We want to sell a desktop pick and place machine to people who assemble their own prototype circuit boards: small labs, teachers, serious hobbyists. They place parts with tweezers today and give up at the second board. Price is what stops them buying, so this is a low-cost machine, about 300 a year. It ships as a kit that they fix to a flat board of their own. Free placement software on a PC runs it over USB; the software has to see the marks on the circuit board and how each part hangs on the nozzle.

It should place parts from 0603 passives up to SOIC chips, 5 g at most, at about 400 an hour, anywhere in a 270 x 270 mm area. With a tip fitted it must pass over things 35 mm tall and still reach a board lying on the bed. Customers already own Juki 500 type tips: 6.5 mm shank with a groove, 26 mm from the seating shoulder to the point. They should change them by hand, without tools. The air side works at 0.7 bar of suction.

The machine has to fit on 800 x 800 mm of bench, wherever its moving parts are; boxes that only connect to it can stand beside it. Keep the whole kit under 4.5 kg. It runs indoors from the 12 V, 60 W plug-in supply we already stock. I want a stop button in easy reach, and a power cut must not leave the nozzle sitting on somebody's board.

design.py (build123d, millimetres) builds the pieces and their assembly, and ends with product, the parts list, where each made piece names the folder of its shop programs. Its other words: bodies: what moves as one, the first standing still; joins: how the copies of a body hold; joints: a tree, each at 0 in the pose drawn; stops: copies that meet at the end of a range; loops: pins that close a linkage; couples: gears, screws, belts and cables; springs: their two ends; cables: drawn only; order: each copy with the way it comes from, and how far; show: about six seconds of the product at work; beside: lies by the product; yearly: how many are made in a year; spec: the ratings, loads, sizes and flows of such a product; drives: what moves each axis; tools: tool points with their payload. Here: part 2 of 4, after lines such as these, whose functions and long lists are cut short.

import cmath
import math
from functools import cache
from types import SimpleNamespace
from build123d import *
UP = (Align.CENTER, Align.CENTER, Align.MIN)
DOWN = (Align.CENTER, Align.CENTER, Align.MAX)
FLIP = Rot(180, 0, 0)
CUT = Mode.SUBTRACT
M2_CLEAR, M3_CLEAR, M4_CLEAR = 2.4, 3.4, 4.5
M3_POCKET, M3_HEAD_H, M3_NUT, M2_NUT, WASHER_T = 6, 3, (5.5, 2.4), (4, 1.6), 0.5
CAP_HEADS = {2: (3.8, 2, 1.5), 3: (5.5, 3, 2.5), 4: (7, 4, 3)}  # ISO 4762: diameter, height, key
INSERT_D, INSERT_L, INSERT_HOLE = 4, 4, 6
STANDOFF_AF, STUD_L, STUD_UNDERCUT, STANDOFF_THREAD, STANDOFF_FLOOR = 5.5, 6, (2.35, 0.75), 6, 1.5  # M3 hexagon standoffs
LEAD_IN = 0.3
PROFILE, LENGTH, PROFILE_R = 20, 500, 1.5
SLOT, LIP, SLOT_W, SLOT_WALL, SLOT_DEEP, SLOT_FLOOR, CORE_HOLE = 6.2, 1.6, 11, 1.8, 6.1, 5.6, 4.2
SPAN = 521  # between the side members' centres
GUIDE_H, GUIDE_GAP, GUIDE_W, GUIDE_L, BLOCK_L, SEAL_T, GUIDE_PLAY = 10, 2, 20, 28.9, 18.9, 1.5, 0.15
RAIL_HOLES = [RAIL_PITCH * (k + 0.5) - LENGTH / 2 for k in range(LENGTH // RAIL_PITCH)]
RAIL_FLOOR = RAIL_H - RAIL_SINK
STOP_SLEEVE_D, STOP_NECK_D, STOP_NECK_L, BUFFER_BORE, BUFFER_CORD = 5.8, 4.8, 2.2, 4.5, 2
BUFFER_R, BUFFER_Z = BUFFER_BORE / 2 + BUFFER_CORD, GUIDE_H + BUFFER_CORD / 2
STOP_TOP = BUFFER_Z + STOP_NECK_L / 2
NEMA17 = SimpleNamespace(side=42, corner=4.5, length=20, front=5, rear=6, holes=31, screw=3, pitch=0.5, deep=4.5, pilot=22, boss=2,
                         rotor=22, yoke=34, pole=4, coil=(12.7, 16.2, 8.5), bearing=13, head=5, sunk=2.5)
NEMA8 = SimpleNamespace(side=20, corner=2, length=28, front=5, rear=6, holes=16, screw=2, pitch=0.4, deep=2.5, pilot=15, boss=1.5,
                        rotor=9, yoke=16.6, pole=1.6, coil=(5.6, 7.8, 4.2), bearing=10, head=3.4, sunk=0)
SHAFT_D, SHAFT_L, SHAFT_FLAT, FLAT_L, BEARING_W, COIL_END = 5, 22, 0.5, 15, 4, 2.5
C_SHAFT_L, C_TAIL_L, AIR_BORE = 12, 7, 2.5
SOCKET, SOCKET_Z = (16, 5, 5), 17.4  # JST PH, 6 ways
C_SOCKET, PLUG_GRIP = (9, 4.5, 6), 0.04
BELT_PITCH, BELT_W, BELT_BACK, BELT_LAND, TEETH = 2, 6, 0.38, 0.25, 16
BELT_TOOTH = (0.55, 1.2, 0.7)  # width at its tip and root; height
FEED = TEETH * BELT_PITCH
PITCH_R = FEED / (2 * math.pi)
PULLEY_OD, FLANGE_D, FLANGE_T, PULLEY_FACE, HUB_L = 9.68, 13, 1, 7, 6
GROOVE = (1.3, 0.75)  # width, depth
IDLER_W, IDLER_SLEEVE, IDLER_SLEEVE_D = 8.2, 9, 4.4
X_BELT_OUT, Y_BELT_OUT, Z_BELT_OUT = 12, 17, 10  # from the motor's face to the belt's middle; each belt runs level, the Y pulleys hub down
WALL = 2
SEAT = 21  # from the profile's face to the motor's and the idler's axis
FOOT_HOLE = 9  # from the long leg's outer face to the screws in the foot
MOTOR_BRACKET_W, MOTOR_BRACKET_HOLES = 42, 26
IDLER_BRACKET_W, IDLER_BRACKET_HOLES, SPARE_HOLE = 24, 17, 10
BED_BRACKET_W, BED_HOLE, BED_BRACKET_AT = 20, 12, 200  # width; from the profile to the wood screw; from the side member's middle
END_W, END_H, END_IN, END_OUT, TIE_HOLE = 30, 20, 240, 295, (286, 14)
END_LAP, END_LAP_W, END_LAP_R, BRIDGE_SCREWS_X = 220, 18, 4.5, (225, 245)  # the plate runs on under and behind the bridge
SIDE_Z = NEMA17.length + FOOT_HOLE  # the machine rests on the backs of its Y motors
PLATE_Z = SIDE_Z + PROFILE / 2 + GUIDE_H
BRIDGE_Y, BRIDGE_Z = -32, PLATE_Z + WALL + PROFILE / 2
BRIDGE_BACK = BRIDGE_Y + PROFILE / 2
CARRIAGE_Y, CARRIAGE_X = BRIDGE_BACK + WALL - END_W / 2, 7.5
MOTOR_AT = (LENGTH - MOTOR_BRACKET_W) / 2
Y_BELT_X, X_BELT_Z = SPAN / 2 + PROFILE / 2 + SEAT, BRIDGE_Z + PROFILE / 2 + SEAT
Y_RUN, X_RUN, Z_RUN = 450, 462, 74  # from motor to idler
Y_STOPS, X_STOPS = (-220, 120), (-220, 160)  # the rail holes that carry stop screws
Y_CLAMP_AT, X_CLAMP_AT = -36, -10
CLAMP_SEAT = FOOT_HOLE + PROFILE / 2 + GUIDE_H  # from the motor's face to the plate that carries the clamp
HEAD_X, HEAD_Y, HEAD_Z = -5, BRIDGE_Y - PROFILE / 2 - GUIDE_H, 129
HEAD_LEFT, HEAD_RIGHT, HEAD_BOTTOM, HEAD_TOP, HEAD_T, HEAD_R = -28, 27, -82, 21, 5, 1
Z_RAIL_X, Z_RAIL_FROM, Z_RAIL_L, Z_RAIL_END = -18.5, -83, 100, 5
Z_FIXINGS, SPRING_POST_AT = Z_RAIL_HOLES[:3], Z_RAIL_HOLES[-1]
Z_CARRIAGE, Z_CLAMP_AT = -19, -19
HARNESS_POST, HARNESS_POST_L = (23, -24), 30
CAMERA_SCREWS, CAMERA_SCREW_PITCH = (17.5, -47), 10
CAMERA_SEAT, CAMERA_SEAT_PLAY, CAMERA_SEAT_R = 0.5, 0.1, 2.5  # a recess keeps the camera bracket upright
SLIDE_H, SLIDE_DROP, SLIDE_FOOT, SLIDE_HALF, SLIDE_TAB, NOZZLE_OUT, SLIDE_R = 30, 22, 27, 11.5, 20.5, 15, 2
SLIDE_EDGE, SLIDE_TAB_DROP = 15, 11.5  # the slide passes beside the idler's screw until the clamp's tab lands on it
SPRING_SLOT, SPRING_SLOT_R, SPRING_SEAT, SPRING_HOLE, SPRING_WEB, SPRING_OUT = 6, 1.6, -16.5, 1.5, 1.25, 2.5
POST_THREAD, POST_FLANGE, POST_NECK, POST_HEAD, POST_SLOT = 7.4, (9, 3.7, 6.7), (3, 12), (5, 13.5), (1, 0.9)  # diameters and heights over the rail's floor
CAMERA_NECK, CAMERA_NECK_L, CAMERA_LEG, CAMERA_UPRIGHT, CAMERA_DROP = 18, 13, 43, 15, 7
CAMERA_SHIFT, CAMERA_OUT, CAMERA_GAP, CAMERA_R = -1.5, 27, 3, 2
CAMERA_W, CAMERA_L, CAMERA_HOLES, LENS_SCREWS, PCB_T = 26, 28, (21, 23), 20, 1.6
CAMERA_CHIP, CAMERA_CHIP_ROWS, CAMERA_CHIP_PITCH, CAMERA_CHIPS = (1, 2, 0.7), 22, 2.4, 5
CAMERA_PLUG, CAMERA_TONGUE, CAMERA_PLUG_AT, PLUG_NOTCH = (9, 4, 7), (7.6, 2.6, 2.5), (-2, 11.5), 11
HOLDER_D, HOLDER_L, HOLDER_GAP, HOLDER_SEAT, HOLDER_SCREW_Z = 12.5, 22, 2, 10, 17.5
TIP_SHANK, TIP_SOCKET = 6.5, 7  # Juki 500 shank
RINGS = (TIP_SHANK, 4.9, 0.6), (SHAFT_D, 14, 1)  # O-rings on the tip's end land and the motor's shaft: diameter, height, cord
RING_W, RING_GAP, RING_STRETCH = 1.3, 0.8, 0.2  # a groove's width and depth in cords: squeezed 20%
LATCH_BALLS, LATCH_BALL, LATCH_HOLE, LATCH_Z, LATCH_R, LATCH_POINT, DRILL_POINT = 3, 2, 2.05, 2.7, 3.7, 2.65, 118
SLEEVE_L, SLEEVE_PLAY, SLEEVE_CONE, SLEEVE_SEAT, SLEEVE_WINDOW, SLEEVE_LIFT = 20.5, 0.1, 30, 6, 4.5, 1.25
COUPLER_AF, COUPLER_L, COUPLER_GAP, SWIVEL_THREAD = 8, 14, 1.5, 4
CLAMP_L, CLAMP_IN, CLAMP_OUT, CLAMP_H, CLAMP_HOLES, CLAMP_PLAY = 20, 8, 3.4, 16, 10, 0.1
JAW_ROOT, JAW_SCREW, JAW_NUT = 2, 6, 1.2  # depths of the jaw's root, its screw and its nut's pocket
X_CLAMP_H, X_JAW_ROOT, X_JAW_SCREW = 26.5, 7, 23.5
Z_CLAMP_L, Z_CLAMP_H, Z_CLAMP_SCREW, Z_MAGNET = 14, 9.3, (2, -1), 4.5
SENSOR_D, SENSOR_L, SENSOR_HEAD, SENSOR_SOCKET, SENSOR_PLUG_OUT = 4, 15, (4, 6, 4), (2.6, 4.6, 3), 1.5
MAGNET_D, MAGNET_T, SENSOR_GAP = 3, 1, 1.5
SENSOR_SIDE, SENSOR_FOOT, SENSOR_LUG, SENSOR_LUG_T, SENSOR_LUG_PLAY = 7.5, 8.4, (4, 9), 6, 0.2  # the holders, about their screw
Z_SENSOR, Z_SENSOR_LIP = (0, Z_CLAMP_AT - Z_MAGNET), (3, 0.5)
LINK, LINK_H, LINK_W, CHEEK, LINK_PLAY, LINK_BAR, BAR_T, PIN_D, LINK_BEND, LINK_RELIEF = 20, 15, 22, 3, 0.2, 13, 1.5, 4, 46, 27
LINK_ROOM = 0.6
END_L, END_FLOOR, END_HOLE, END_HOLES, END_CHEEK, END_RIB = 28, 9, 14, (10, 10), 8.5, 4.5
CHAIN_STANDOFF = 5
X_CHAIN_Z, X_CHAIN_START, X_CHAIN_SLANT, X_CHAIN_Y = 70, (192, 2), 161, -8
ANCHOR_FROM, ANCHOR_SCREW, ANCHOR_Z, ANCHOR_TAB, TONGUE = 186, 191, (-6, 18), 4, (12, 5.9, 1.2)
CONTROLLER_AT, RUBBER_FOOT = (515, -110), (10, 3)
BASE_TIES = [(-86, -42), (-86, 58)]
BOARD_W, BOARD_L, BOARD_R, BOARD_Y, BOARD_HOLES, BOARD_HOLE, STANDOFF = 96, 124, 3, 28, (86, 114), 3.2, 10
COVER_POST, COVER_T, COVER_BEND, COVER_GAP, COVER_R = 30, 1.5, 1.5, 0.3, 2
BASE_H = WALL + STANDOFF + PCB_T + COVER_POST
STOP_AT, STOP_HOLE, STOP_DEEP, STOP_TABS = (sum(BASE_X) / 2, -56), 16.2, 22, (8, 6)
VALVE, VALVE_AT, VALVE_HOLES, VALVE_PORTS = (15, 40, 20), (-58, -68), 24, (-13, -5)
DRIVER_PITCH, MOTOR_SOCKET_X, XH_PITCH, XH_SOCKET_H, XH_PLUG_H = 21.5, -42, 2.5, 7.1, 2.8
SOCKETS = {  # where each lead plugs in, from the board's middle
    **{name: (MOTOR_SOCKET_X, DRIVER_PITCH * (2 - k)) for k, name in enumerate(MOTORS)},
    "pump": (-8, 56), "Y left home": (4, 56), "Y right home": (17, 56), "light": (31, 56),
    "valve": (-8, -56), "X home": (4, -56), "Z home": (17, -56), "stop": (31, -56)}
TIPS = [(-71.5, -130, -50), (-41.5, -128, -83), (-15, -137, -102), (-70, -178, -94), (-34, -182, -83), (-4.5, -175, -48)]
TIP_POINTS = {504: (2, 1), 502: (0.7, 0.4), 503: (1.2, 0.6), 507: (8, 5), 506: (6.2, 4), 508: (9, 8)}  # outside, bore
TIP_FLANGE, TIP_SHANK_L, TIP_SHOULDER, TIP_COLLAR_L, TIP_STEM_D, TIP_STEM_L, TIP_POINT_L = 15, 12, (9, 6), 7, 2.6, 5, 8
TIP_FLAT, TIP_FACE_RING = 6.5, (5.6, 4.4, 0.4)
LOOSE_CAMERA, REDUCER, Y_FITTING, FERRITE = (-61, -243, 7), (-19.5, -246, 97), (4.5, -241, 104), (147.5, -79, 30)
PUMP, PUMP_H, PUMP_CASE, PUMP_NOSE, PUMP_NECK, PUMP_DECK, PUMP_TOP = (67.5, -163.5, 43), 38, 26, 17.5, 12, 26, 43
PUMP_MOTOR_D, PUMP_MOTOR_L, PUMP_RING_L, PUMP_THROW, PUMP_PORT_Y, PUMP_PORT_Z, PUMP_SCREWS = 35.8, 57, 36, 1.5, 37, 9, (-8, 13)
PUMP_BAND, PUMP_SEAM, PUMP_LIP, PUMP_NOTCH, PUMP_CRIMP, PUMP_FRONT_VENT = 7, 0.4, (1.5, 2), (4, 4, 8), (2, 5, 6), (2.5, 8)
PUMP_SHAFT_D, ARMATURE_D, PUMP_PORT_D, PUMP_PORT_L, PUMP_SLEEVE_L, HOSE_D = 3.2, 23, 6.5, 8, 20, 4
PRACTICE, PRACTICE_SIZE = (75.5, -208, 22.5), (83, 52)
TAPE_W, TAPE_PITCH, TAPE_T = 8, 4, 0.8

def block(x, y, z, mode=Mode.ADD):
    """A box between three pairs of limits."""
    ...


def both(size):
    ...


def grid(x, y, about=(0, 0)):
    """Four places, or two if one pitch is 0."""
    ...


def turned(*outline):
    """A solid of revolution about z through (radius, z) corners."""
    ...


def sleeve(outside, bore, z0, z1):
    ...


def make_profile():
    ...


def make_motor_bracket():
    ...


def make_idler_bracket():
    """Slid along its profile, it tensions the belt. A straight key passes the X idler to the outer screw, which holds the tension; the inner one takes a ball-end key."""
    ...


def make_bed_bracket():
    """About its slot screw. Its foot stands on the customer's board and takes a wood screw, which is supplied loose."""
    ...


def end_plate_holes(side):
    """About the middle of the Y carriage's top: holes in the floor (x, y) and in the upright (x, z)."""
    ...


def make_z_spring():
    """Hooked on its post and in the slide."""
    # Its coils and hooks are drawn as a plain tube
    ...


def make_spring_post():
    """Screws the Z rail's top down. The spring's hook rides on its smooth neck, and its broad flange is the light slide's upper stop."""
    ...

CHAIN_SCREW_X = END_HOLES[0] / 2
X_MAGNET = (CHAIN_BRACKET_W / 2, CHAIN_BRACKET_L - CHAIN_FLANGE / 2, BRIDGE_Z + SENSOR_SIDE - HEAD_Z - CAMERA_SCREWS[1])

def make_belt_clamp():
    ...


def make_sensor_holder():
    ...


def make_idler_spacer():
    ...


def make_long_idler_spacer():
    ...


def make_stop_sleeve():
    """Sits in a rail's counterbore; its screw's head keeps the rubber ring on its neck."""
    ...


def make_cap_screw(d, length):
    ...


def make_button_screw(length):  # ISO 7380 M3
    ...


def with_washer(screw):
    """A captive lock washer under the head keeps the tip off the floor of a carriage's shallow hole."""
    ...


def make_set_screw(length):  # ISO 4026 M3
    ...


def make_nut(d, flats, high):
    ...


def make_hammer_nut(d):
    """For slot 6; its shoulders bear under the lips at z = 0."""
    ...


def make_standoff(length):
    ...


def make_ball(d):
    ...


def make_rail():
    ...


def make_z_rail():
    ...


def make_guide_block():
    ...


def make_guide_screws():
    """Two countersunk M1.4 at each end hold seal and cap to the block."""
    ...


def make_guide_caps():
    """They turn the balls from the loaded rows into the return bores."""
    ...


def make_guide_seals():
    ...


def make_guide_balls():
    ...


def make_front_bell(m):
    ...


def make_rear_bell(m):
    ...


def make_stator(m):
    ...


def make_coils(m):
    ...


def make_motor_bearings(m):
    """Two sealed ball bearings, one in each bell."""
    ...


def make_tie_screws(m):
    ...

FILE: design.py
def rotor(m, tail, nose):
    """Two toothed cups with the magnet between them, on the shaft."""
    low, high = m.rear - m.length + 0.3, -m.front - 0.3
    with BuildPart() as part:
        add(turned((0, tail), (SHAFT_D / 2, tail), (SHAFT_D / 2, low), (m.rotor / 2, low), (m.rotor / 2, high), (SHAFT_D / 2, high),
                   (SHAFT_D / 2, nose - LEAD_IN), (SHAFT_D / 2 - LEAD_IN, nose), (0, nose)))
        add(sleeve(m.rotor, m.rotor - 2, (low + high) / 2 - 0.75, (low + high) / 2 + 0.75), mode=CUT)
    return part.part


def make_motor_rotor():
    with BuildPart() as shaft:
        add(rotor(NEMA17, 1 - NEMA17.length, SHAFT_L))
        block((SHAFT_D / 2 - SHAFT_FLAT, SHAFT_D), both(SHAFT_D), (SHAFT_L - FLAT_L, SHAFT_L), CUT)
    return shaft.part


def make_nozzle_motor_rotor():
    with BuildPart() as shaft:
        add(rotor(NEMA8, -NEMA8.length - C_TAIL_L, C_SHAFT_L))
        Hole(AIR_BORE / 2)
    return shaft.part


def make_motor_socket():
    wide, out, thick = SOCKET
    with BuildPart() as socket:
        block(both(wide), (-1, out), both(thick))
        block(both(wide - 2), (1, out), both(thick - 2), CUT)
        block(both(wide / 2), (1, out), (0, thick), CUT)  # keyway
    return socket.part


def make_motor_plug():
    wide, out, thick = SOCKET
    with BuildPart() as plug:
        block(both(wide - 2 + PLUG_GRIP), (1, out + 1.5), both(thick - 2 + PLUG_GRIP))
        block(both(wide / 2), (1, out), (0, thick / 2))
    return plug.part


@cache
def make_board_plug(ways):
    """JST XH; z = 0 is the rim of its socket, and its contacts are left out."""
    with BuildPart() as plug:
        Box(XH_PITCH * (ways + 1) - 0.2, 4.1, XH_PLUG_H, align=UP)
        chamfer(plug.edges().group_by(Axis.Z)[-1], LEAD_IN)
        Box(XH_PITCH * ways, 2.6, 1.3, align=DOWN)
    return plug.part


def make_nozzle_motor_socket():
    """With its plug, on the front edge of the rear bell."""
    wide, deep, high = C_SOCKET
    with BuildPart() as socket:
        block(both(wide), (NEMA8.side / 2 - deep + 1, NEMA8.side / 2 + 1), (-high / 2, 0))
        block(both(wide), (NEMA8.side / 2, NEMA8.side / 2 + 1), (0, high / 2))
    return socket.part


def toothed_wheel(face, flange):
    """About the belt's middle; a groove lies half a tooth from +y."""
    with BuildPart() as wheel:
        with BuildSketch():
            Circle(PULLEY_OD / 2)
            with PolarLocations(PULLEY_OD / 2, TEETH, 180 / TEETH):
                RectangleRounded(2 * GROOVE[1], GROOVE[0], 0.4, mode=CUT)
        extrude(amount=face / 2, both=True)
        with Locations(*[(0, 0, z) for z in both(face + flange)]):
            Cylinder(FLANGE_D / 2, flange)
    return wheel.part


SET_SCREW_Z = PULLEY_FACE / 2 + FLANGE_T + HUB_L / 2
SET_SCREWS = [(0, SHAFT_D / 2 - SHAFT_FLAT), (90, SHAFT_D / 2)]  # one on the flat, one on the round


def make_pulley():
    with BuildPart() as pulley:
        add(toothed_wheel(PULLEY_FACE, FLANGE_T))
        with Locations((0, 0, SET_SCREW_Z)):
            Cylinder(FLANGE_D / 2, HUB_L)
        Hole(SHAFT_D / 2)
        with Locations(*[Location((0, 0, SET_SCREW_Z), (0, 0, turn)) * Rot(0, 90, 0) for turn, _ in SET_SCREWS]):
            Cylinder(3 / 2, FLANGE_D, align=UP, mode=CUT)
    return pulley.part


def make_pulley_screws():
    with BuildPart() as screws:
        with Locations(*[Location((0, 0, SET_SCREW_Z), (0, 0, turn)) * Location((seat + 3, 0, 0), (0, 90, 0)) for turn, seat in SET_SCREWS]):
            add(make_set_screw(3))
    return screws.part


IDLER_ROWS, IDLER_RACE, IDLER_BALL = both(5.5), 2.6, 0.55


def make_idler_wheel():
    with BuildPart() as wheel:
        add(toothed_wheel(PULLEY_FACE, (IDLER_W - PULLEY_FACE) / 2))
        Hole(IDLER_RACE + 0.3)
        with Locations(*[(0, 0, z) for z in IDLER_ROWS]):
            Torus(IDLER_RACE, IDLER_BALL + 0.04, mode=CUT)
    return wheel.part


def make_idler_bearings():
    with BuildPart() as inner:
        add(sleeve(IDLER_SLEEVE_D, 3.05, *both(IDLER_SLEEVE)))
        with Locations(*[(0, 0, z) for z in IDLER_ROWS]):
            Torus(IDLER_RACE, IDLER_BALL)
    return inner.part


def make_belt(run):
    """Round a pulley at the origin and an idler at x = run."""
    def on_loop(s, out):
        half, s = divmod(s, run + FEED / 2)
        at = complex(s - run / 2, PITCH_R + out) if s < run else run / 2 + cmath.rect(PITCH_R + out, math.pi / 2 - (s - run) / PITCH_R)
        at = run / 2 + (-at if half else at)
        return at.real, at.imag
    tip, root, high = BELT_TOOTH
    tooth = ((-root / 2, BELT_LAND), (-tip / 2, BELT_LAND + high), (tip / 2, BELT_LAND + high), (root / 2, BELT_LAND))
    inside = [on_loop((k + 0.5) * BELT_PITCH + u, -deep) for k in range((2 * run + FEED) // BELT_PITCH) for u, deep in tooth]
    with BuildSketch() as back:
        with Locations((run / 2, 0)):
            SlotCenterToCenter(run, 2 * (PITCH_R + BELT_BACK))
    with BuildPart() as belt:
        extrude(Face(back.wire(), [Wire.make_polygon(inside)]).moved(Pos(0, 0, -BELT_W / 2)), amount=BELT_W, dir=(0, 0, 1))
    return belt.part


def chain_cheeks(x0, x1, holes_at=None, pins_at=None):
    """Two cheeks from x0 to x1; the outer layers reach round a hole, the inner ones round a pin."""
    # The links' back-stops are left out
    r, layer, inside = LINK_H / 2, (CHEEK - LINK_PLAY) / 2, LINK_W / 2 - CHEEK
    lean = LINK_H * math.tan(math.radians(LINK_RELIEF))
    with BuildSketch() as relief:
        Circle(r + LINK_ROOM)
        with PolarLocations(0, 2):
            Polygon((0, 0), (lean, LINK_H), (-lean, LINK_H), align=None)
    with BuildPart() as cheeks:
        with BuildSketch(Plane.XY.offset(inside)):
            with Locations(((x0 + x1) / 2, 0)):
                Rectangle(x1 - x0, LINK_H)
            with Locations(*[(x, 0) for x in (holes_at, pins_at) if x is not None]):
                Circle(r)
        extrude(amount=CHEEK)
        if holes_at is not None:
            extrude(relief.sketch.moved(Pos(holes_at, 0, inside)), amount=CHEEK - layer, dir=(0, 0, 1), mode=CUT)
            with Locations((holes_at, 0)):
                Hole((PIN_D + LINK_PLAY) / 2)
        if pins_at is not None:
            extrude(relief.sketch.moved(Pos(pins_at, 0, inside + layer)), amount=CHEEK, dir=(0, 0, 1), mode=CUT)
            with Locations((pins_at, 0, inside)):
                Cylinder(PIN_D / 2, CHEEK - LINK_PLAY, align=UP)
        mirror(about=Plane.XY)
    return cheeks.part


def make_chain_link():
    with BuildPart() as link:
        add(chain_cheeks(0, LINK, holes_at=0, pins_at=LINK))
        with Locations(*grid(0, LINK_H - BAR_T, (LINK / 2, 0))):
            Box(LINK_BAR, BAR_T, LINK_W - 2 * CHEEK)
    return link.part


def chain_end(way):
    with BuildPart() as end:
        add(chain_cheeks(0, END_L, holes_at=0) if way > 0 else chain_cheeks(-END_L, 0, pins_at=0))
        if way > 0:  # the harness leaves the moving end sideways
            block((END_CHEEK, END_L), (-LINK_H, LINK_H / 2 - END_RIB), both(LINK_W), CUT)
        block((way * END_FLOOR, way * END_L), (LINK_H / 2 - WALL, LINK_H / 2), both(LINK_W))
        with Locations(*[Location((way * (END_HOLE + x), LINK_H / 2, z), (90, 0, 0)) for x in (0, END_HOLES[0]) for z in both(END_HOLES[1])]):
            Hole(M3_CLEAR / 2, WALL)
    return end.part


def make_fixed_chain_end():
    return chain_end(-1)


def make_moving_chain_end():
    return chain_end(1)


def make_swivel_stem():
    with BuildPart() as stem:
        add(turned((AIR_BORE / 2, -SWIVEL_THREAD), (2.5, -SWIVEL_THREAD), (2.5, 0), (4.3, 0), (4.3, 7.5), (2.5, 7.5), (2.5, 12), (3.2, 12), (3.2, 14), (AIR_BORE / 2, 14)))
        with BuildSketch():
            RegularPolygon(COUPLER_AF / 2, 6, major_radius=False)
            Circle(AIR_BORE / 2, mode=CUT)
        extrude(amount=3)
    return stem.part


def make_swivel_body():
    return turned((2.55, 8), (5.3, 8), (6.5, 11), (6.5, 20), (5.4, 21), (5.4, 32), (3.2, 32), (3.2, 29), (4, 29), (4, 27), (2, 27), (2, 19), (AIR_BORE / 2, 19),
                  (AIR_BORE / 2, 14.1), (3.25, 14.1), (3.25, 11.9), (2.55, 11.9))


def make_swivel_collar():
    return turned((2, 27), (4, 27), (4, 29), (3.2, 29), (3.2, 33), (5, 33), (5, 35), (2, 35))


def make_camera_board():
    """Its back is at z = 0 and the lens looks along +z."""
    with BuildPart() as board:
        with BuildSketch():
            RectangleRounded(CAMERA_W, CAMERA_L, 1)
            with Locations(*grid(*CAMERA_HOLES), *grid(LENS_SCREWS, 0)):
                Circle(1.1, mode=CUT)
        extrude(amount=PCB_T)
        with Locations((0, 0, PCB_T)):
            Box(6, 6, 1, align=UP)  # image sensor
            with GridLocations(CAMERA_CHIP_PITCH, CAMERA_CHIP_ROWS, CAMERA_CHIPS, 2):
                Box(*CAMERA_CHIP, align=UP)
        block(both(12), (-10, 4), (-CAMERA_GAP, 0))  # screened controller
        with Locations(CAMERA_PLUG_AT):
            Box(*CAMERA_PLUG[:2], CAMERA_GAP, align=DOWN)
        with Locations((*CAMERA_PLUG_AT, -CAMERA_GAP)):
            Box(*CAMERA_TONGUE, align=UP, mode=CUT)
    return board.part


def make_camera_lens():
    """M12 x 0.5 lens in its square mount, with the two screws that hold it to the board."""
    with BuildPart() as lens:
        block(both(16), both(16), (PCB_T, 6))
        with BuildSketch(Plane.XY.offset(PCB_T)):
            SlotCenterToCenter(LENS_SCREWS, 4.5)
        extrude(amount=3)
        with Locations(*grid(LENS_SCREWS, 0)):
            add(turned((0, -1.2), (1.7, -1.2), (1.7, 0), (1, 0), (1, PCB_T), (0, PCB_T)))
        add(turned((0, 6), (7, 6), (7, 12), (6, 12), (6, 16), (7, 16), (7, 20), (6.5, 20.5), (5.5, 20.5), (2, 19.3), (0, 19.5)))
        block(both(10), both(10), (PCB_T, 5), CUT)
    return lens.part


def make_camera_plug():
    with BuildPart() as plug:
        with Locations((*CAMERA_PLUG_AT, -CAMERA_GAP)):
            Box(*CAMERA_PLUG, align=DOWN)
            Box(CAMERA_TONGUE[0] + PLUG_GRIP, CAMERA_TONGUE[1] + PLUG_GRIP, CAMERA_TONGUE[2], align=UP)
        chamfer(plug.edges().group_by(Axis.Z)[0], 0.5)
    return plug.part


SENSOR_BACK = SENSOR_L + SENSOR_HEAD[2]


def make_home_sensor():
    """Hall switch in a barrel, with a JST ZH socket in its head; its face is at z = 0."""
    with BuildPart() as sensor:
        Cylinder(SENSOR_D / 2, SENSOR_L, align=DOWN)
        chamfer(sensor.edges().filter_by(GeomType.CIRCLE).sort_by(Axis.Z)[-1], LEAD_IN)
        with Locations((0, 0, -SENSOR_BACK)):
            Box(*SENSOR_HEAD, align=UP)
            Box(*SENSOR_SOCKET, align=UP, mode=CUT)
    return sensor.part


def make_sensor_plug():
    thick, wide, deep = SENSOR_SOCKET
    with BuildPart() as plug:
        block(both(thick + PLUG_GRIP), both(wide + PLUG_GRIP), (-SENSOR_BACK - SENSOR_PLUG_OUT, deep - SENSOR_BACK))
        chamfer(plug.edges().group_by(Axis.Z)[-1], LEAD_IN)
    return plug.part


def make_magnet():
    with BuildPart() as disc:
        Cylinder(MAGNET_D / 2, MAGNET_T, align=UP)
        chamfer(disc.edges().filter_by(GeomType.CIRCLE), 0.15)
    return disc.part


def make_rubber_foot():
    across, high = RUBBER_FOOT
    return turned((0, -high), (0.42 * across, -high), (across / 2, 0), (0, 0))


def make_o_ring(bore, cord):
    with BuildPart() as ring:
        Torus((bore + cord) / 2, cord / 2)
    return ring.part


# Tips: the flange's back is at z = 0 and the point looks along +z
def make_tip_shank():
    end, r, (across, shoulder) = TIP_COLLAR_L + TIP_STEM_L, TIP_SHANK / 2, TIP_SHOULDER
    return turned((0.8, -TIP_SHANK_L), (r - LEAD_IN, -TIP_SHANK_L), (r, LEAD_IN - TIP_SHANK_L), (r, -9.5), (2.7, -9), (2.7, -8), (r, -7.5), (r, -shoulder),
                  (across / 2, -shoulder), (across / 2, 0), (TIP_STEM_D / 2, 0), (TIP_STEM_D / 2, end), (0.8, end))


def make_tip_collar():
    outside, inside, deep = TIP_FACE_RING
    with BuildPart() as collar:
        add(turned((TIP_STEM_D / 2, 0), (TIP_FLANGE / 2, 0), (TIP_FLANGE / 2, 1.5), (5.8, 1.8), (5.8, TIP_COLLAR_L - 1), (4.8, TIP_COLLAR_L), (TIP_STEM_D / 2, TIP_COLLAR_L)))
        block(both(TIP_FLANGE), (TIP_FLAT, TIP_FLANGE), (0, TIP_COLLAR_L), CUT)
        add(sleeve(outside, inside, TIP_COLLAR_L - deep, TIP_COLLAR_L), mode=CUT)
    return collar.part


def make_tip_spring():
    return sleeve(3.6, TIP_STEM_D + 0.2, TIP_COLLAR_L, TIP_COLLAR_L + TIP_STEM_L)


def make_tip_point(number):
    (outside, bore), root = TIP_POINTS[number], TIP_COLLAR_L + TIP_STEM_L
    end = root + TIP_POINT_L
    return turned((0.8, root), (2, root), (2, root + 1), (1.2, root + 1.2), (1.2, root + 2.5), (outside / 2, end - 3.5), (outside / 2, end), (bore / 2, end),
                  (bore / 2, end - 2), (min(bore / 2, 0.8), end - 3.6), (0.8, root + 2))


# Pump: the motor's axis is x, the cover lies at x = 0 and the head toward +y
def pump_along_x(x0, x1, d, y=0, z=0, mode=Mode.ADD):
    with Locations(Location((x0, y, z), (0, 90, 0))):
        Cylinder(d / 2, x1 - x0, align=UP, mode=mode)


def pump_along_y(y0, y1, d, x=PUMP_H / 2, z=0, mode=Mode.ADD):
    with Locations(Location((x, y0, z), (-90, 0, 0))):
        Cylinder(d / 2, y1 - y0, align=UP, mode=mode)


def pump_case_slice(x0, x1, y1):
    with BuildPart() as part:
        block((x0, x1), (-PUMP_NOSE, y1), both(PUMP_H))
        fillet(part.edges().filter_by(Axis.X).group_by(Axis.Y)[0], 12)
    return part.part


def make_pump_case():
    with BuildPart() as case:
        add(pump_case_slice(WALL, PUMP_CASE, PUMP_DECK))
        with BuildSketch():
            Polygon((PUMP_CASE, PUMP_NECK), (PUMP_H, PUMP_DECK - 4), (PUMP_H, PUMP_DECK), (PUMP_CASE, PUMP_DECK), align=None)
        extrude(amount=PUMP_H / 2, both=True)
        block((0, WALL), (PUMP_DECK - PUMP_BAND, PUMP_DECK), both(PUMP_H))
        block((PUMP_H, PUMP_H + PUMP_LIP[0]), (PUMP_DECK - 4, PUMP_DECK - 4 + PUMP_LIP[1]), both(PUMP_H))
        pump_along_x(WALL, PUMP_CASE - 3, 26, mode=CUT)
        block((WALL, PUMP_CASE - 3), (0, PUMP_DECK - 4), both(26), CUT)
        pump_along_y(PUMP_DECK - 4, PUMP_DECK, 28, mode=CUT)
        pump_along_x(0, PUMP_CASE, 13, mode=CUT)
        pump_along_x(PUMP_CASE, PUMP_H, PUMP_H, mode=CUT)
    return case.part


def make_pump_cover():
    with BuildPart() as cover:
        add(pump_case_slice(0, WALL, PUMP_DECK - PUMP_BAND - PUMP_SEAM))
        chamfer(cover.faces().sort_by(Axis.X)[0].edges(), 0.6)
        for y in PUMP_SCREWS:
            pump_along_x(0, 1.4, 4.6, y, mode=CUT)
    return cover.part


def make_pump_screws():
    with BuildPart() as screws:
        for y in PUMP_SCREWS:
            pump_along_x(0.2, 1.4, 4, y)
            block((0, 1), (y - 1.3, y + 1.3), both(0.6), CUT)
            block((0, 1), (y - 0.3, y + 0.3), both(2.6), CUT)
    return screws.part


def make_pump_head():
    """Valve plate and lid, with the inlet below the outlet."""
    low, seam = PUMP_DECK + 1, PUMP_DECK + 7
    with BuildPart() as head:
        block((0, PUMP_H), (low, PUMP_TOP - 3), both(PUMP_H))
        fillet(head.edges().filter_by(Axis.Y), 3)
        block((7, PUMP_H - 7), (low, PUMP_TOP), both(PUMP_H - 2))
        block((1, PUMP_H - 1), (low, PUMP_TOP), both(PUMP_H - 14))
        for x, z in grid(PUMP_H - 8, PUMP_H - 8, (PUMP_H / 2, 0)):
            pump_along_y(low, PUMP_TOP - 1, 5, x, z)  # heads of the four screws
        with BuildSketch(Plane.XZ.offset(-seam)):
            with Locations((PUMP_H / 2, 0)):
                Rectangle(PUMP_H + 2, PUMP_H + 2)
                RectangleRounded(PUMP_H - 1, PUMP_H - 1, 3, mode=CUT)
        extrude(amount=0.6, mode=CUT)
        block((0, PUMP_NOTCH[0]), (PUMP_TOP - PUMP_NOTCH[1], PUMP_TOP), both(PUMP_NOTCH[2]), CUT)
        pump_along_y(low, low + 2, 26, mode=CUT)
        for z in both(2 * PUMP_PORT_Z):
            pump_along_x(PUMP_H, PUMP_H + PUMP_PORT_L, PUMP_PORT_D, PUMP_PORT_Y, z)
            pump_along_x(PUMP_H / 2, PUMP_H + PUMP_PORT_L, 3.4, PUMP_PORT_Y, z, CUT)
            pump_along_y(low, seam, 3, z=z, mode=CUT)
            pump_along_y(seam - 2, PUMP_PORT_Y + 2, 8, z=z, mode=CUT)
    return head.part


def make_pump_rubber():
    """The diaphragm and the two valve flaps."""
    with BuildPart() as rubber:
        block((0, PUMP_H), (PUMP_DECK, PUMP_DECK + 1), both(PUMP_H))
        fillet(rubber.edges().filter_by(Axis.Y), 3)
        for z in both(2 * PUMP_PORT_Z):
            pump_along_y(PUMP_DECK + 5, PUMP_DECK + 5.6, 7, z=z)
    return rubber.part


def make_pump_rod():
    with BuildPart() as rod:
        pump_along_x(16, 21, 19, z=PUMP_THROW)
        block((16, 21), (0, PUMP_DECK - 2), both(6))
        pump_along_y(PUMP_DECK - 2, PUMP_DECK, 18)
        pump_along_x(16, 21, 14, z=PUMP_THROW, mode=CUT)
    return rod.part


def make_pump_eccentric():
    with BuildPart() as eccentric:
        pump_along_x(16, 21, 14, z=PUMP_THROW)
        pump_along_x(10, 15.5, 14, z=-PUMP_THROW)  # counterweight
        pump_along_x(10, 21, 7)
        pump_along_x(10, 21, PUMP_SHAFT_D, mode=CUT)
    return eccentric.part


def make_pump_motor():
    """The can with its two magnets, vents and tags; its rim is staked over the end cap."""
    end, (deep, wide, stakes) = PUMP_CASE + PUMP_MOTOR_L, PUMP_CRIMP
    with BuildPart() as motor:
        pump_along_x(PUMP_CASE, end, PUMP_MOTOR_D)
        fillet(motor.edges().filter_by(GeomType.CIRCLE), 1.5)
        pump_along_x(PUMP_CASE - 3, end + 3, 13)
        pump_along_x(PUMP_CASE + 2, end - 16, ARMATURE_D + 1, mode=CUT)
        pump_along_x(end - 16, end - 2, PUMP_MOTOR_D - 2, mode=CUT)
        pump_along_x(PUMP_CASE - 3, end + 2, PUMP_SHAFT_D + 0.05, mode=CUT)
        for side in (-1, 1):
            block((end - 14, end - 8), both(15), (0, side * PUMP_H), CUT)
            block((PUMP_CASE + 1, PUMP_CASE + 1 + PUMP_FRONT_VENT[0]), both(PUMP_FRONT_VENT[1]), (side * (PUMP_MOTOR_D / 2 - deep), side * PUMP_H), CUT)
            block((end, end + 5), (side * 13, side * 13.5), both(3))
        with Locations(Plane.YZ.offset(end)):
            with PolarLocations(PUMP_MOTOR_D / 2, stakes):
                Box(deep, wide, deep, align=DOWN, mode=CUT)
    return motor.part


def make_pump_armature():
    """Five poles, their end windings and the commutator on the shaft."""
    end = PUMP_CASE + PUMP_MOTOR_L
    with BuildPart() as armature:
        with BuildSketch(Plane.YZ.offset(PUMP_CASE + 8)):
            Circle(ARMATURE_D / 2)
            with PolarLocations(ARMATURE_D / 2, 5):
                Rectangle(6, 2, mode=CUT)
        extrude(amount=PUMP_MOTOR_L - 26)
        pump_along_x(PUMP_CASE + 2.5, end - 9, ARMATURE_D - 4)
        pump_along_x(end - 9, end - 2.5, 8)
        pump_along_x(9, end + 1.5, PUMP_SHAFT_D)
    return armature.part


def make_pump_flux_ring():
    with BuildPart() as ring:
        pump_along_x(PUMP_CASE + 4, PUMP_CASE + 4 + PUMP_RING_L, PUMP_H - 0.2)
        pump_along_x(0, PUMP_CASE + PUMP_MOTOR_L, PUMP_MOTOR_D, mode=CUT)
    return ring.part


def make_pump_sleeve():
    """Stretched over the pump's inlet and the 4 mm hose."""
    port, hose = PUMP_PORT_D / 2 - 0.2, HOSE_D / 2
    return turned((port, 0), (port + 1.7, 0), (port + 1.7, PUMP_PORT_L), (hose + 1.5, PUMP_PORT_L + 3), (hose + 1.5, PUMP_SLEEVE_L), (hose, PUMP_SLEEVE_L),
                  (hose, PUMP_PORT_L), (port, PUMP_PORT_L))


FERRITE_D, FERRITE_L, FERRITE_BORE, FERRITE_R, FERRITE_STEP, FERRITE_STEPS = 17, 34, 5, 1.5, 1.2, (7.5, 12.5)


def make_ferrite():
    with BuildPart() as core:
        Cylinder(FERRITE_D / 2, FERRITE_L - 2 * FERRITE_STEP * len(FERRITE_STEPS))
        fillet(core.edges().filter_by(GeomType.CIRCLE), FERRITE_R)
        for k, d in enumerate(FERRITE_STEPS):
            Cylinder(d / 2, FERRITE_L - 2 * FERRITE_STEP * k)
        Hole(FERRITE_BORE / 2)
    return core.part.moved(Pos(0, 0, FERRITE_L / 2))


# Push-in fittings lie along z. Each port has a release collar and, under it, a metal guide ring
COLLAR_L, GUIDE_RING_L = 3, 1.2
PORT_L = COLLAR_L + GUIDE_RING_L
REDUCER_L, REDUCER_ENDS, REDUCER_WAIST, REDUCER_STEPS, REDUCER_COLLARS = 42, (13.5, 16.5), 12.5, (15, 17, 22, 26), (14.5, 15.5)
BRANCH_D, BRANCH_L, BRANCH_PITCH, FORK_BOSS, FORK_RECESS = 12.5, 36, 12, 6, (3.2, 2)
# Each port's place, hose, collar and ring
REDUCER_PORTS = list(zip((Location(), Pos(0, 0, REDUCER_L) * FLIP), (6, 8), REDUCER_COLLARS, REDUCER_ENDS))
Y_PORTS = [(Location(), 6, BRANCH_D, BRANCH_D), *[(Pos(0, y, BRANCH_L) * FLIP, 4, BRANCH_PITCH - 1, BRANCH_PITCH - 0.5) for y in both(BRANCH_PITCH)]]


def make_reducer():  # 6 to 8 mm hose
    (small, big), waist, end = [d / 2 for d in REDUCER_ENDS], REDUCER_WAIST / 2, REDUCER_L - PORT_L
    return turned((3, PORT_L), (small, PORT_L), *zip((small, waist, waist, big), REDUCER_STEPS), (big, end), (4, end), (4, 23), (2, 23), (2, 19), (3, 19))


def make_y_fitting():  # 6 mm hose to two of 4 mm
    fork, end = BRANCH_L / 2, BRANCH_L - PORT_L
    with BuildPart() as fitting:
        with Locations((0, 0, PORT_L)):
            Cylinder(BRANCH_D / 2, fork - PORT_L, align=UP)
        with Locations(*[(0, y, fork) for y in both(BRANCH_PITCH)]):
            Cylinder(BRANCH_D / 2, end - fork, align=UP)
            Cone(2, BRANCH_D / 2, 6, align=DOWN)
        with Locations(*[Location((x, 0, fork + FORK_BOSS / 4), (0, math.copysign(90, x), 0)) for x in both(BRANCH_D)]):
            Cylinder(FORK_BOSS / 2, BRANCH_D / 2, align=DOWN)
            Hole(FORK_RECESS[0] / 2, FORK_RECESS[1])
        Hole(3, fork + 4)
        with Locations(*[(0, y, end) for y in both(BRANCH_PITCH)]):
            Hole(2, end - fork - 2)
        block(both(3), both(BRANCH_PITCH), (fork + 2, fork + 4), CUT)
    return fitting.part


def make_collars(ports):
    with BuildPart() as collars:
        for at, hose, d, _ in ports:
            with Locations(at):
                add(turned((hose / 2, 0), (d / 2 - 0.6, 0), (d / 2, 0.6), (d / 2, 2), (d / 2 - 2, 2), (d / 2 - 2, COLLAR_L), (hose / 2, COLLAR_L)))
    return collars.part


def make_guide_rings(ports):
    with BuildPart() as rings:
        for at, hose, _, d in ports:
            with Locations(at):
                add(sleeve(d, hose, COLLAR_L, PORT_L))
    return rings.part


def make_practice_board():
    with BuildPart() as board:
        Box(*PRACTICE_SIZE, PCB_T, align=UP)
    return board.part


PAD_T = 0.05


def make_practice_pads():
    with BuildPart() as pads:
        with BuildSketch(Plane.XY.offset(PCB_T)):
            for radius in (17.5, 22):
                with PolarLocations(radius, 20):
                    Rectangle(2, 2.6)
            with GridLocations(2.2, 5, 8, 4):
                Rectangle(1, 2.6)
            with Locations(*grid(64, 0)):
                with GridLocations(5, 4.4, 3, 11):
                    Rectangle(2.6, 2)
        extrude(amount=PAD_T)
    return pads.part


def make_tape(length):
    """8 mm carrier tape, EIA-481: sprocket holes at 4 pitch, with a pocket between each two."""
    count = length // TAPE_PITCH
    with BuildPart() as tape:
        Box(length, TAPE_W, TAPE_T, align=UP)
        with Locations((0, 1.75 - TAPE_W / 2)):
            with GridLocations(TAPE_PITCH, 0, count, 1):
                Hole(0.75)
        with Locations((0, 5.25 - TAPE_W / 2, TAPE_T)):
            with GridLocations(TAPE_PITCH, 0, count - 1, 1):
                Box(1.5, 2.3, TAPE_T - 0.2, align=DOWN, mode=CUT)
    return tape.part


def make_chip():  # SOIC-16
    with BuildPart() as chip:
        Box(12, 5, 1.8, align=UP)
        with GridLocations(1.27, 0, 8, 1):
            Box(0.5, 7.5, 0.6, align=UP)
    return chip.part


def make_valve():
    """Three ports: pump and nozzle at -x, the vent at +x."""
    wide, long, high = VALVE
    with BuildPart() as valve:
        Box(*VALVE, align=UP)
        block(both(wide), (-0.3, 0.3), (high - 1, high), CUT)
        with Locations(*[Location((x, y, high / 2), (0, 90, 0)) for x, y in ((-wide / 2, VALVE_PORTS[0]), (-wide / 2, VALVE_PORTS[1]), (wide / 2, VALVE_PORTS[0]))]):
            Cylinder(1.6, 14)
            Hole(0.9, wide / 2)
        with Locations(*grid(0, VALVE_HOLES)):
            Hole(3 / 2, 5)
    return valve.part


FILTER_D, FILTER_L = 12, 32


def make_filter():
    r = FILTER_D / 2
    return turned((2, 0), (4.5, 0), (4.5, 7), (r, 7), (r, FILTER_L - 7), (4.5, FILTER_L - 7), (4.5, FILTER_L), (2, FILTER_L))


def make_usb_plug():  # USB-A
    with BuildPart() as plug:
        block((0, 28), both(16), (0, 8))
        fillet(plug.edges().filter_by(Axis.X), 2)
        block((28, 40), both(12), (1.75, 6.25))
        block((30, 40), both(11.2), (3.8, 5.9), CUT)
    return plug.part


def make_stop_body():
    """Goes through the cover from above, with its contact block and two solder tabs."""
    with BuildPart() as body:
        add(turned((0, -STOP_DEEP), (7, -STOP_DEEP), (7, -9.5), (8, -9.5), (8, 0), (10, 0), (10, 4), (9, 5), (6.55, 5), (6.55, 0), (0, 0)))
        with Locations(*[(x, 0, -STOP_DEEP) for x in both(STOP_TABS[0])]):
            Box(2.8, 0.5, STOP_TABS[1], align=DOWN)
    return body.part


def make_stop_head():
    with BuildPart() as head:
        with Locations((0, 0, 13)):
            Cylinder(15, 14, align=UP)
        fillet(head.edges().group_by(Axis.Z)[-1], 7)
        with Locations((0, 0, 4.2)):
            Cylinder(6.55, 10, align=UP)
    return head.part


# ======================================================================== Places
def frame(origin, x, z):
    return Location(Plane(origin, x, z))


def heading(place, way):
    return tuple(round(v, 4) for v in (place * Pos(*way)).position - place.position)


def point(place, *at):
    return tuple(round(v, 3) for v in (place * Pos(*at)).position)


def on_table(at, z=0):
    return Location((at[0], at[1], z), (0, 0, at[2]))


def long_axis(motor, way, run, carriage, clamp, stops, belt_out, pulley_turn):
    """One belt axis, laid out from its motor's face: x along the profile, y away from it, z along the shaft.
    way: +1 if the idler lies toward +x. carriage, clamp, stops: from the profile's middle, toward the idler."""
    along = lambda s: motor * Pos(way * s, 0, 0)
    profile = along(MOTOR_AT) * Pos(0, -SEAT - PROFILE / 2, FOOT_HOLE)
    on_rail = lambda s: profile * Pos(way * s, 0, PROFILE / 2)
    feet = [*both(MOTOR_BRACKET_HOLES), *[run + s for s in both(IDLER_BRACKET_HOLES)]]
    return SimpleNamespace(
        motor=motor, case=motor, idler=along(run), profile=profile, rail=on_rail(0), carriage=on_rail(carriage), onward=heading(motor, (way, 0, 0)),
        belt_out=belt_out, pulley=motor * Pos(0, 0, belt_out) * pulley_turn,
        fixings=[on_rail(s) for s in RAIL_HOLES if s not in stops], stops=[on_rail(s) for s in stops],
        feet=[along(s) * Location((0, -SEAT, FOOT_HOLE), (-90, 0, 0)) for s in feet],
        belt=along(0 if way > 0 else run) * Pos(0, 0, belt_out), clamp=along(MOTOR_AT + clamp) * Pos(0, 0, CLAMP_SEAT))


Y_LEFT, Y_RIGHT = [long_axis(frame((side * Y_BELT_X, MOTOR_AT, NEMA17.length), (0, -side, 0), (0, 0, 1)), side, Y_RUN, -CARRIAGE_Y, -Y_CLAMP_AT, [-y for y in Y_STOPS],
                             Y_BELT_OUT, FLIP) for side in (-1, 1)]
X_AXIS = long_axis(frame((-MOTOR_AT, BRIDGE_Y + FOOT_HOLE, X_BELT_Z), (1, 0, 0), (0, -1, 0)), 1, X_RUN, CARRIAGE_X, X_CLAMP_AT, X_STOPS, X_BELT_OUT, Location())
LONG_AXES = [Y_LEFT, Y_RIGHT, X_AXIS]
HEAD = frame((HEAD_X, HEAD_Y, HEAD_Z), (1, 0, 0), (0, -1, 0))
on_z_rail = lambda y: HEAD * Location((Z_RAIL_X, y, HEAD_T), (0, 0, 90))
Z_MOTOR = HEAD * Rot(0, 0, -90)
Z_AXIS = SimpleNamespace(
    motor=Z_MOTOR, case=Z_MOTOR * Rot(0, 0, 180), idler=Z_MOTOR * Pos(Z_RUN, 0, 0), rail=on_z_rail(Z_RAIL_FROM + Z_RAIL_L / 2), carriage=on_z_rail(Z_CARRIAGE),
    belt_out=Z_BELT_OUT, pulley=Z_MOTOR * Pos(0, 0, Z_BELT_OUT),
    fixings=[on_z_rail(y) for y in Z_FIXINGS],
    belt=Z_MOTOR * Pos(0, 0, Z_BELT_OUT), clamp=Z_MOTOR * Pos(-Z_CLAMP_AT, 0, HEAD_T + GUIDE_H))
AXES = [*LONG_AXES, Z_AXIS]
between_stops = lambda stops, plate: [round(stops[0] + BUFFER_R - plate[0], 2), round(stops[1] - BUFFER_R - plate[1], 2)]

RANGES = {"y": between_stops(Y_STOPS, [CARRIAGE_Y + y for y in both(END_W)]), "x": between_stops(X_STOPS, (HEAD_X + HEAD_LEFT, HEAD_X + HEAD_RIGHT)),
          "z": [CAP_HEADS[3][0] / 2 - Z_RUN - Z_CARRIAGE + SLIDE_TAB_DROP, round(SPRING_POST_AT - (POST_FLANGE[0] + GUIDE_L) / 2 - Z_CARRIAGE, 2)]}
JAWS = [a.clamp * Pos(0, 0, -deep) for a, deep in zip(LONG_AXES, (JAW_SCREW, JAW_SCREW, X_JAW_SCREW))]

END_PLATES = [Pos(side * SPAN / 2, CARRIAGE_Y, PLATE_Z) for side in (-1, 1)]
SLIDE = HEAD * Pos(Z_RAIL_X, Z_CARRIAGE, HEAD_T + GUIDE_H)
SPRING = SLIDE * Location((0, SPRING_SEAT, SPRING_OUT), (-90, 0, 0))
C_MOTOR = SLIDE * Location((0, WALL - SLIDE_DROP, NOZZLE_OUT), (90, 0, 0))
HOLDER = C_MOTOR * Pos(0, 0, HOLDER_GAP + HOLDER_L) * FLIP
HOLDER_SIDE = HOLDER * Location((0, 0, HOLDER_SCREW_Z), (-90, 0, 0))
LATCH_SPRING = HOLDER * Pos(0, 0, SLEEVE_SEAT)
COUPLER = C_MOTOR * FLIP * Pos(0, 0, NEMA8.length + COUPLER_GAP)
SWIVEL = COUPLER * Pos(0, 0, COUPLER_L)
CHAIN_BRACKET = Pos(HEAD_X + CAMERA_SCREWS[0], HEAD_Y, HEAD_Z + CAMERA_SCREWS[1])
CAMERA_BRACKET = CHAIN_BRACKET * Pos(0, CAMERA_SEAT - HEAD_T, -CAMERA_DROP)
CAMERAS = [CAMERA_BRACKET * Pos(CAMERA_SHIFT, -CAMERA_OUT, -CAMERA_GAP) * FLIP, on_table(LOOSE_CAMERA, CAMERA_GAP)]
ANCHOR = Pos(ANCHOR_SCREW, BRIDGE_BACK, BRIDGE_Z)

# Each magnet lies over its sensor in the last 2 to 5 before the stop: at the rear, on the right and at the top. An axis that starts on its sensor
# first backs off it. Each Y motor runs on until its own sensor trips, which squares the bridge; the holders slide in their slots to set that.
SENSOR_REACH = SENSOR_LUG[0] + SENSOR_L
Y_HOME, X_HOME = CARRIAGE_Y + RANGES["y"][1], CHAIN_BRACKET.position.X + X_MAGNET[0] + RANGES["x"][1]
SENSOR_HOLDERS = [*[frame((side * (SPAN + PROFILE) / 2, Y_HOME + side * SENSOR_SIDE, SIDE_Z), (0, 0, 1), (side, 0, 0)) for side in (-1, 1)],
                  frame((X_HOME + SENSOR_GAP + SENSOR_REACH, BRIDGE_BACK, BRIDGE_Z), (-1, 0, 0), (0, 1, 0))]
SENSORS = [*[at * Location((SENSOR_REACH, SENSOR_SIDE, SENSOR_LUG_T / 2), (0, 90, 0)) for at in SENSOR_HOLDERS],
           HEAD * Location((*Z_SENSOR, HEAD_T - Z_SENSOR_LIP[1]), (0, 0, 90))]
MAGNETS = [*[at * Pos(*end_plate_holes(side).magnet) for at, side in zip(END_PLATES, (-1, 1))], CHAIN_BRACKET * Location(X_MAGNET, (0, -90, 0)),
           Z_AXIS.clamp * Pos(Z_MAGNET, 0, -Z_CLAMP_H)]

# In the side members' inner slots, y up: left front, left rear, right front, right rear
BED_BRACKETS = [frame((side * (SPAN - PROFILE) / 2, y, SIDE_Z), (0, -side, 0), (-side, 0, 0)) for side in (-1, 1) for y in (-BED_BRACKET_AT, BED_BRACKET_AT)]

# M4 screws into the profiles' slots: z points out of the slot, x runs along it. Four for each long axis and each end plate, then the bed brackets' and the sensor holders'
SLOT_SCREWS = [
    *Y_LEFT.feet, *Y_RIGHT.feet, *X_AXIS.feet,
    *[frame((side * x, *at), (1, 0, 0), out) for side in (-1, 1)
      for at, out in (((BRIDGE_Y, BRIDGE_Z - PROFILE / 2), (0, 0, -1)), ((BRIDGE_BACK, BRIDGE_Z), (0, 1, 0))) for x in BRIDGE_SCREWS_X],
    *BED_BRACKETS, *[at * Rot(0, 0, 90) for at in SENSOR_HOLDERS[:2]], SENSOR_HOLDERS[2]]
ANCHOR_SEAT = ANCHOR * Rot(-90, 0, 0)


def chain_pins(chain, bends):
    pins, turn = [chain.start], chain.slant
    for bend in bends[:-1]:
        turn += bend
        pins.append(pins[-1] + cmath.rect(LINK, math.radians(turn)))
    return pins


def rolled(chain, bends, shift):
    """The hinge angles with which a chain reaches its moving end, shifted along its run: the bend rolls, straight links stay straight."""
    for _ in range(200):
        pins = chain_pins(chain, bends)
        gap = chain.end + shift - pins[-1]
        miss = Vector(gap.real, gap.imag, LINK * math.radians(chain.turn - sum(bends)))
        if miss.length < 1e-6:
            break
        moves = [((pin - pins[-1]).imag, (pins[-1] - pin).real, LINK) for pin in pins]
        ease = [(b + 0.15 * (a + c) + 0.003) * (LINK_BEND - b) for a, b, c in zip([0, *bends], bends, [*bends[1:], 0])]
        u, v, w = [Vector([sum(e * m[i] * m[j] for e, m in zip(ease, moves)) for j in range(3)]) for i in range(3)]
        pull = tuple((v.cross(w) * miss.X + w.cross(u) * miss.Y + u.cross(v) * miss.Z) / u.dot(v.cross(w)))
        steps = [math.degrees(e * sum(p * q for p, q in zip(m, pull))) for e, m in zip(ease, moves)]
        share = min(1, 3 / max(map(abs, steps)))
        bends = [min(max(b + share * step, 0), LINK_BEND - 0.01) for b, step in zip(bends, steps)]
    return bends


def drag_chain(plane, start, slant, end, turn, bends):
    """A chain in its plane, from the fixed end's pin to the moving end's; it bends anticlockwise."""
    chain = SimpleNamespace(plane=plane, start=complex(*start), slant=slant, end=complex(*end), turn=turn)
    chain.bends = rolled(chain, bends, 0)
    places = [plane * Location((pin.real, pin.imag, 0), (0, 0, slant + sum(chain.bends[:k + 1]))) for k, pin in enumerate(chain_pins(chain, chain.bends))]
    chain.fixed, chain.links, chain.moving = plane * Location((*start, 0), (0, 0, slant)), places[:-1], places[-1]
    return chain


Y_CHAIN = drag_chain(frame((Y_BELT_X + END_HOLES[1] / 2, 0, 0), (0, -1, 0), (-1, 0, 0)), (Y_RUN - MOTOR_AT + END_HOLE, LINK_H / 2), 0,
                     (CLAMP_HOLES / 2 + END_HOLE - Y_CLAMP_AT, PLATE_Z + WALL + CHAIN_STANDOFF + LINK_H / 2), 180, [0] * 4 + [30, 40, 40, 40, 30] + [0] * 13)
X_CHAIN = drag_chain(Pos(0, 0, X_CHAIN_Z), X_CHAIN_START, X_CHAIN_SLANT, (CHAIN_BRACKET.position.X + CHAIN_SCREW_X - END_HOLE, X_CHAIN_Y), 360 - X_CHAIN_SLANT,
                     [0] * 7 + [2, 3, 4, 5, 6, 7, 12, 20, 32, 38, 36, 24, 9, 1, 0, 0])
on_end_floor = lambda end, x, z: end * Location((x, LINK_H / 2, z), (-90, 0, 0))  # z points out of the end link's floor
# Two standoffs under the right idler bracket carry the Y chain's fixed end; the inner one is the nut of the idler's axle
# Two more screw the right belt clamp to its plate, metal on metal, and carry the moving end
FIXED_SEATS = [on_end_floor(Y_CHAIN.fixed, -END_HOLE, z) for z in both(END_HOLES[1])[::-1]]
MOVING_SEATS = [on_end_floor(Y_CHAIN.moving, END_HOLE + x, END_HOLES[1] / 2) for x in (0, END_HOLES[0])]
X_CHAIN_SEATS = [on_end_floor(end, x, z) for end, x in ((X_CHAIN.fixed, -END_HOLE), (X_CHAIN.moving * FLIP, END_HOLE)) for z in both(END_HOLES[1])]
CHAIN_TIES = [on_end_floor(chain.fixed, -END_HOLE - END_HOLES[0], 0) * Pos(0, 0, -WALL) * FLIP for chain in (Y_CHAIN, X_CHAIN)]
POST = HEAD * Pos(*HARNESS_POST, -M3_NUT[1]) * FLIP
HEAD_TIE = POST * Location((0, -STANDOFF_AF / 2, HARNESS_POST_L - 2.5), (90, 0, -90))

BASE = Pos(*CONTROLLER_AT, RUBBER_FOOT[1])
BOARD = BASE * Pos(0, BOARD_Y, WALL + STANDOFF)
on_socket = lambda name: BOARD * Pos(*SOCKETS[name], PCB_T + XH_SOCKET_H)
VALVE_PLACE = BASE * Pos(*VALVE_AT, WALL)
STOP_BUTTON = BASE * Pos(*STOP_AT, BASE_H + COVER_T)
LEAD_TIES = [BASE * Pos(*at, WALL) for at in BASE_TIES]
PUMP_PLACE = on_table(PUMP, PUMP_H / 2)
PUMP_SLEEVE = PUMP_PLACE * Location((PUMP_H, PUMP_PORT_Y, -PUMP_PORT_Z), (0, 90, 0))
lying = lambda at, d: on_table(at, d / 2) * Rot(0, 90, 0)
REDUCER_LEAN = math.atan((REDUCER_ENDS[1] - REDUCER_COLLARS[0]) / 2 / REDUCER_STEPS[-1])  # it rests on its small collar and its shoulder
REDUCER_PLACE = on_table(REDUCER, REDUCER_COLLARS[0] / 2) * Rot(0, 90 - math.degrees(REDUCER_LEAN), 0)
TIP_LEAN = math.atan((TIP_FLANGE - TIP_SHANK) / 2 / TIP_SHANK_L)  # a tip rests on its flange and the end of its shank
TIP_PLACES = [on_table(at, TIP_FLANGE / 2 * math.cos(TIP_LEAN)) * Rot(0, 90 - math.degrees(TIP_LEAN), 0) for at in TIPS]

if __name__ == "__main__":
    profile, long_rail, motor_bracket, idler_bracket, y_clamp = make_profile(), make_rail(), make_motor_bracket(), make_idler_bracket(), make_belt_clamp()
    guide_block, guide_caps, guide_seals, guide_balls = make_guide_block(), make_guide_caps(), make_guide_seals(), make_guide_balls()
    front_bell, rear_bell, stator, coils = make_front_bell(NEMA17), make_rear_bell(NEMA17), make_stator(NEMA17), make_coils(NEMA17)
    bearings, tie_screws, motor_rotor, socket, plug = make_motor_bearings(NEMA17), make_tie_screws(NEMA17), make_motor_rotor(), make_motor_socket(), make_motor_plug()
    pulley, pulley_screws, idler_wheel, idler_bearings = make_pulley(), make_pulley_screws(), make_idler_wheel(), make_idler_bearings()
    y_belt, link, fixed_end, moving_end = make_belt(Y_RUN), make_chain_link(), make_fixed_chain_end(), make_moving_chain_end()
    camera_board, camera_lens, sensor, y_holder, magnet = make_camera_board(), make_camera_lens(), make_home_sensor(), make_sensor_holder(), make_magnet()
    stop_sleeve, insert, washer, camera_spacer = make_stop_sleeve(), sleeve(INSERT_D, 3, -INSERT_L, 0), sleeve(7, 3.2, 0, WASHER_T), sleeve(4, 2.2, 0, CAMERA_GAP)
    buffer, ball, sensor_plug, small_washer = make_o_ring(BUFFER_BORE, BUFFER_CORD), make_ball(LATCH_BALL), make_sensor_plug(), sleeve(6, 3.2, 0, WASHER_T)
    tip_ring, shaft_ring = [make_o_ring(d - RING_STRETCH, cord) for d, _, cord in RINGS]
    tip_shank, tip_collar, tip_spring, chip, rubber_foot = make_tip_shank(), make_tip_collar(), make_tip_spring(), make_chip(), make_rubber_foot()
    m3_nut, m2_nut, on_tape = make_nut(3, *M3_NUT), make_nut(2, *M2_NUT), PCB_T + PAD_T
    carriage_screw, slide_screw = with_washer(make_cap_screw(3, 5)), with_washer(make_button_screw(5))
    up = lambda z: Pos(0, 0, z)
    at_socket = Pos(0, NEMA17.side / 2, -SOCKET_Z)
    assembly = Compound(children=[
        *[a.profile * profile for a in LONG_AXES],  # Profile
        *[a.rail * long_rail for a in LONG_AXES],  # Rail
        Z_AXIS.rail * make_z_rail(),  # Z rail-1
        *[at * up(-LIP) * make_hammer_nut(3) for a in LONG_AXES for at in a.fixings + a.stops],  # Rail nut
        *[at * up(RAIL_FLOOR) * make_cap_screw(3, 8) for a in AXES for at in a.fixings],  # Rail screw
        *[at * up(RAIL_FLOOR) * stop_sleeve for a in LONG_AXES for at in a.stops],  # Stop sleeve
        *[at * up(BUFFER_Z) * buffer for a in LONG_AXES for at in a.stops],  # Stop buffer
        *[at * up(STOP_TOP) * make_button_screw(16) for a in LONG_AXES for at in a.stops],  # Stop screw
        on_z_rail(SPRING_POST_AT) * up(RAIL_FLOOR) * make_spring_post(),  # Spring post-1
        SPRING * make_z_spring(),  # Z spring-1
        *[a.carriage * guide_block for a in AXES],  # Guide block
        *[a.carriage * guide_balls for a in AXES],  # Guide balls
        *[a.carriage * guide_caps for a in AXES],  # Guide caps
        *[a.carriage * guide_seals for a in AXES],  # Guide seals
        *[a.carriage * make_guide_screws() for a in AXES],  # Guide screws
        *[at * up(-LIP) * make_hammer_nut(4) for at in (*SLOT_SCREWS, ANCHOR_SEAT)],  # Slot nut
        *[at * up(WALL) * make_cap_screw(4, 6) for at in SLOT_SCREWS],  # Slot screw
        ANCHOR_SEAT * up(ANCHOR_TAB) * make_cap_screw(4, 8),  # Anchor screw-1
        *[a.motor * motor_bracket for a in LONG_AXES],  # Motor bracket
        *[a.case * front_bell for a in AXES],  # Motor front bell
        *[a.case * stator for a in AXES],  # Motor stator
        *[a.case * coils for a in AXES],  # Motor coils
        *[a.case * rear_bell for a in AXES],  # Motor rear bell
        *[a.case * bearings for a in AXES],  # Motor bearings
        *[a.case * tie_screws for a in AXES],  # Motor tie screws
        *[a.motor * motor_rotor for a in AXES],  # Motor rotor
        *[a.case * at_socket * socket for a in AXES],  # Motor socket
        *[a.case * at_socket * plug for a in AXES],  # Motor plug
        *[a.motor * Pos(x, y, WALL) * make_cap_screw(3, 6) for a in AXES for x, y in grid(NEMA17.holes, NEMA17.holes)],  # Motor screw
        *[a.pulley * pulley for a in AXES],  # Pulley
        *[a.pulley * pulley_screws for a in AXES],  # Pulley screws
        *[a.idler * idler_bracket for a in LONG_AXES],  # Idler bracket
        *[at * make_bed_bracket() for at in BED_BRACKETS],  # Bed bracket
        *[a.idler * up(WALL) * make_long_idler_spacer() for a in (Y_LEFT, Y_RIGHT)],  # Long idler spacer
        X_AXIS.idler * up(WALL) * make_idler_spacer(),  # Idler spacer-1
        *[a.idler * up(a.belt_out) * idler_wheel for a in AXES],  # Idler wheel
        *[a.idler * up(a.belt_out) * idler_bearings for a in AXES],  # Idler bearings
        Y_LEFT.idler * up(Y_BELT_OUT + IDLER_SLEEVE / 2) * make_cap_screw(3, 30),  # Post screw-1
        Y_LEFT.idler * FLIP * make_standoff(NEMA17.length),  # Idler post-1
        Y_RIGHT.idler * up(Y_BELT_OUT + IDLER_SLEEVE / 2) * washer,  # Y idler washer-1
        Y_RIGHT.idler * up(Y_BELT_OUT + IDLER_SLEEVE / 2 + WASHER_T) * make_cap_screw(3, 25),  # Y idler screw-1
        X_AXIS.idler * up(X_BELT_OUT + IDLER_SLEEVE / 2) * make_cap_screw(3, 20),  # Idler screw-1
        Z_AXIS.idler * up(Z_BELT_OUT + IDLER_SLEEVE / 2) * make_cap_screw(3, 14),  # Z idler screw-1
        Z_AXIS.idler * up(HEAD_T) * washer,  # Z idler washer-1
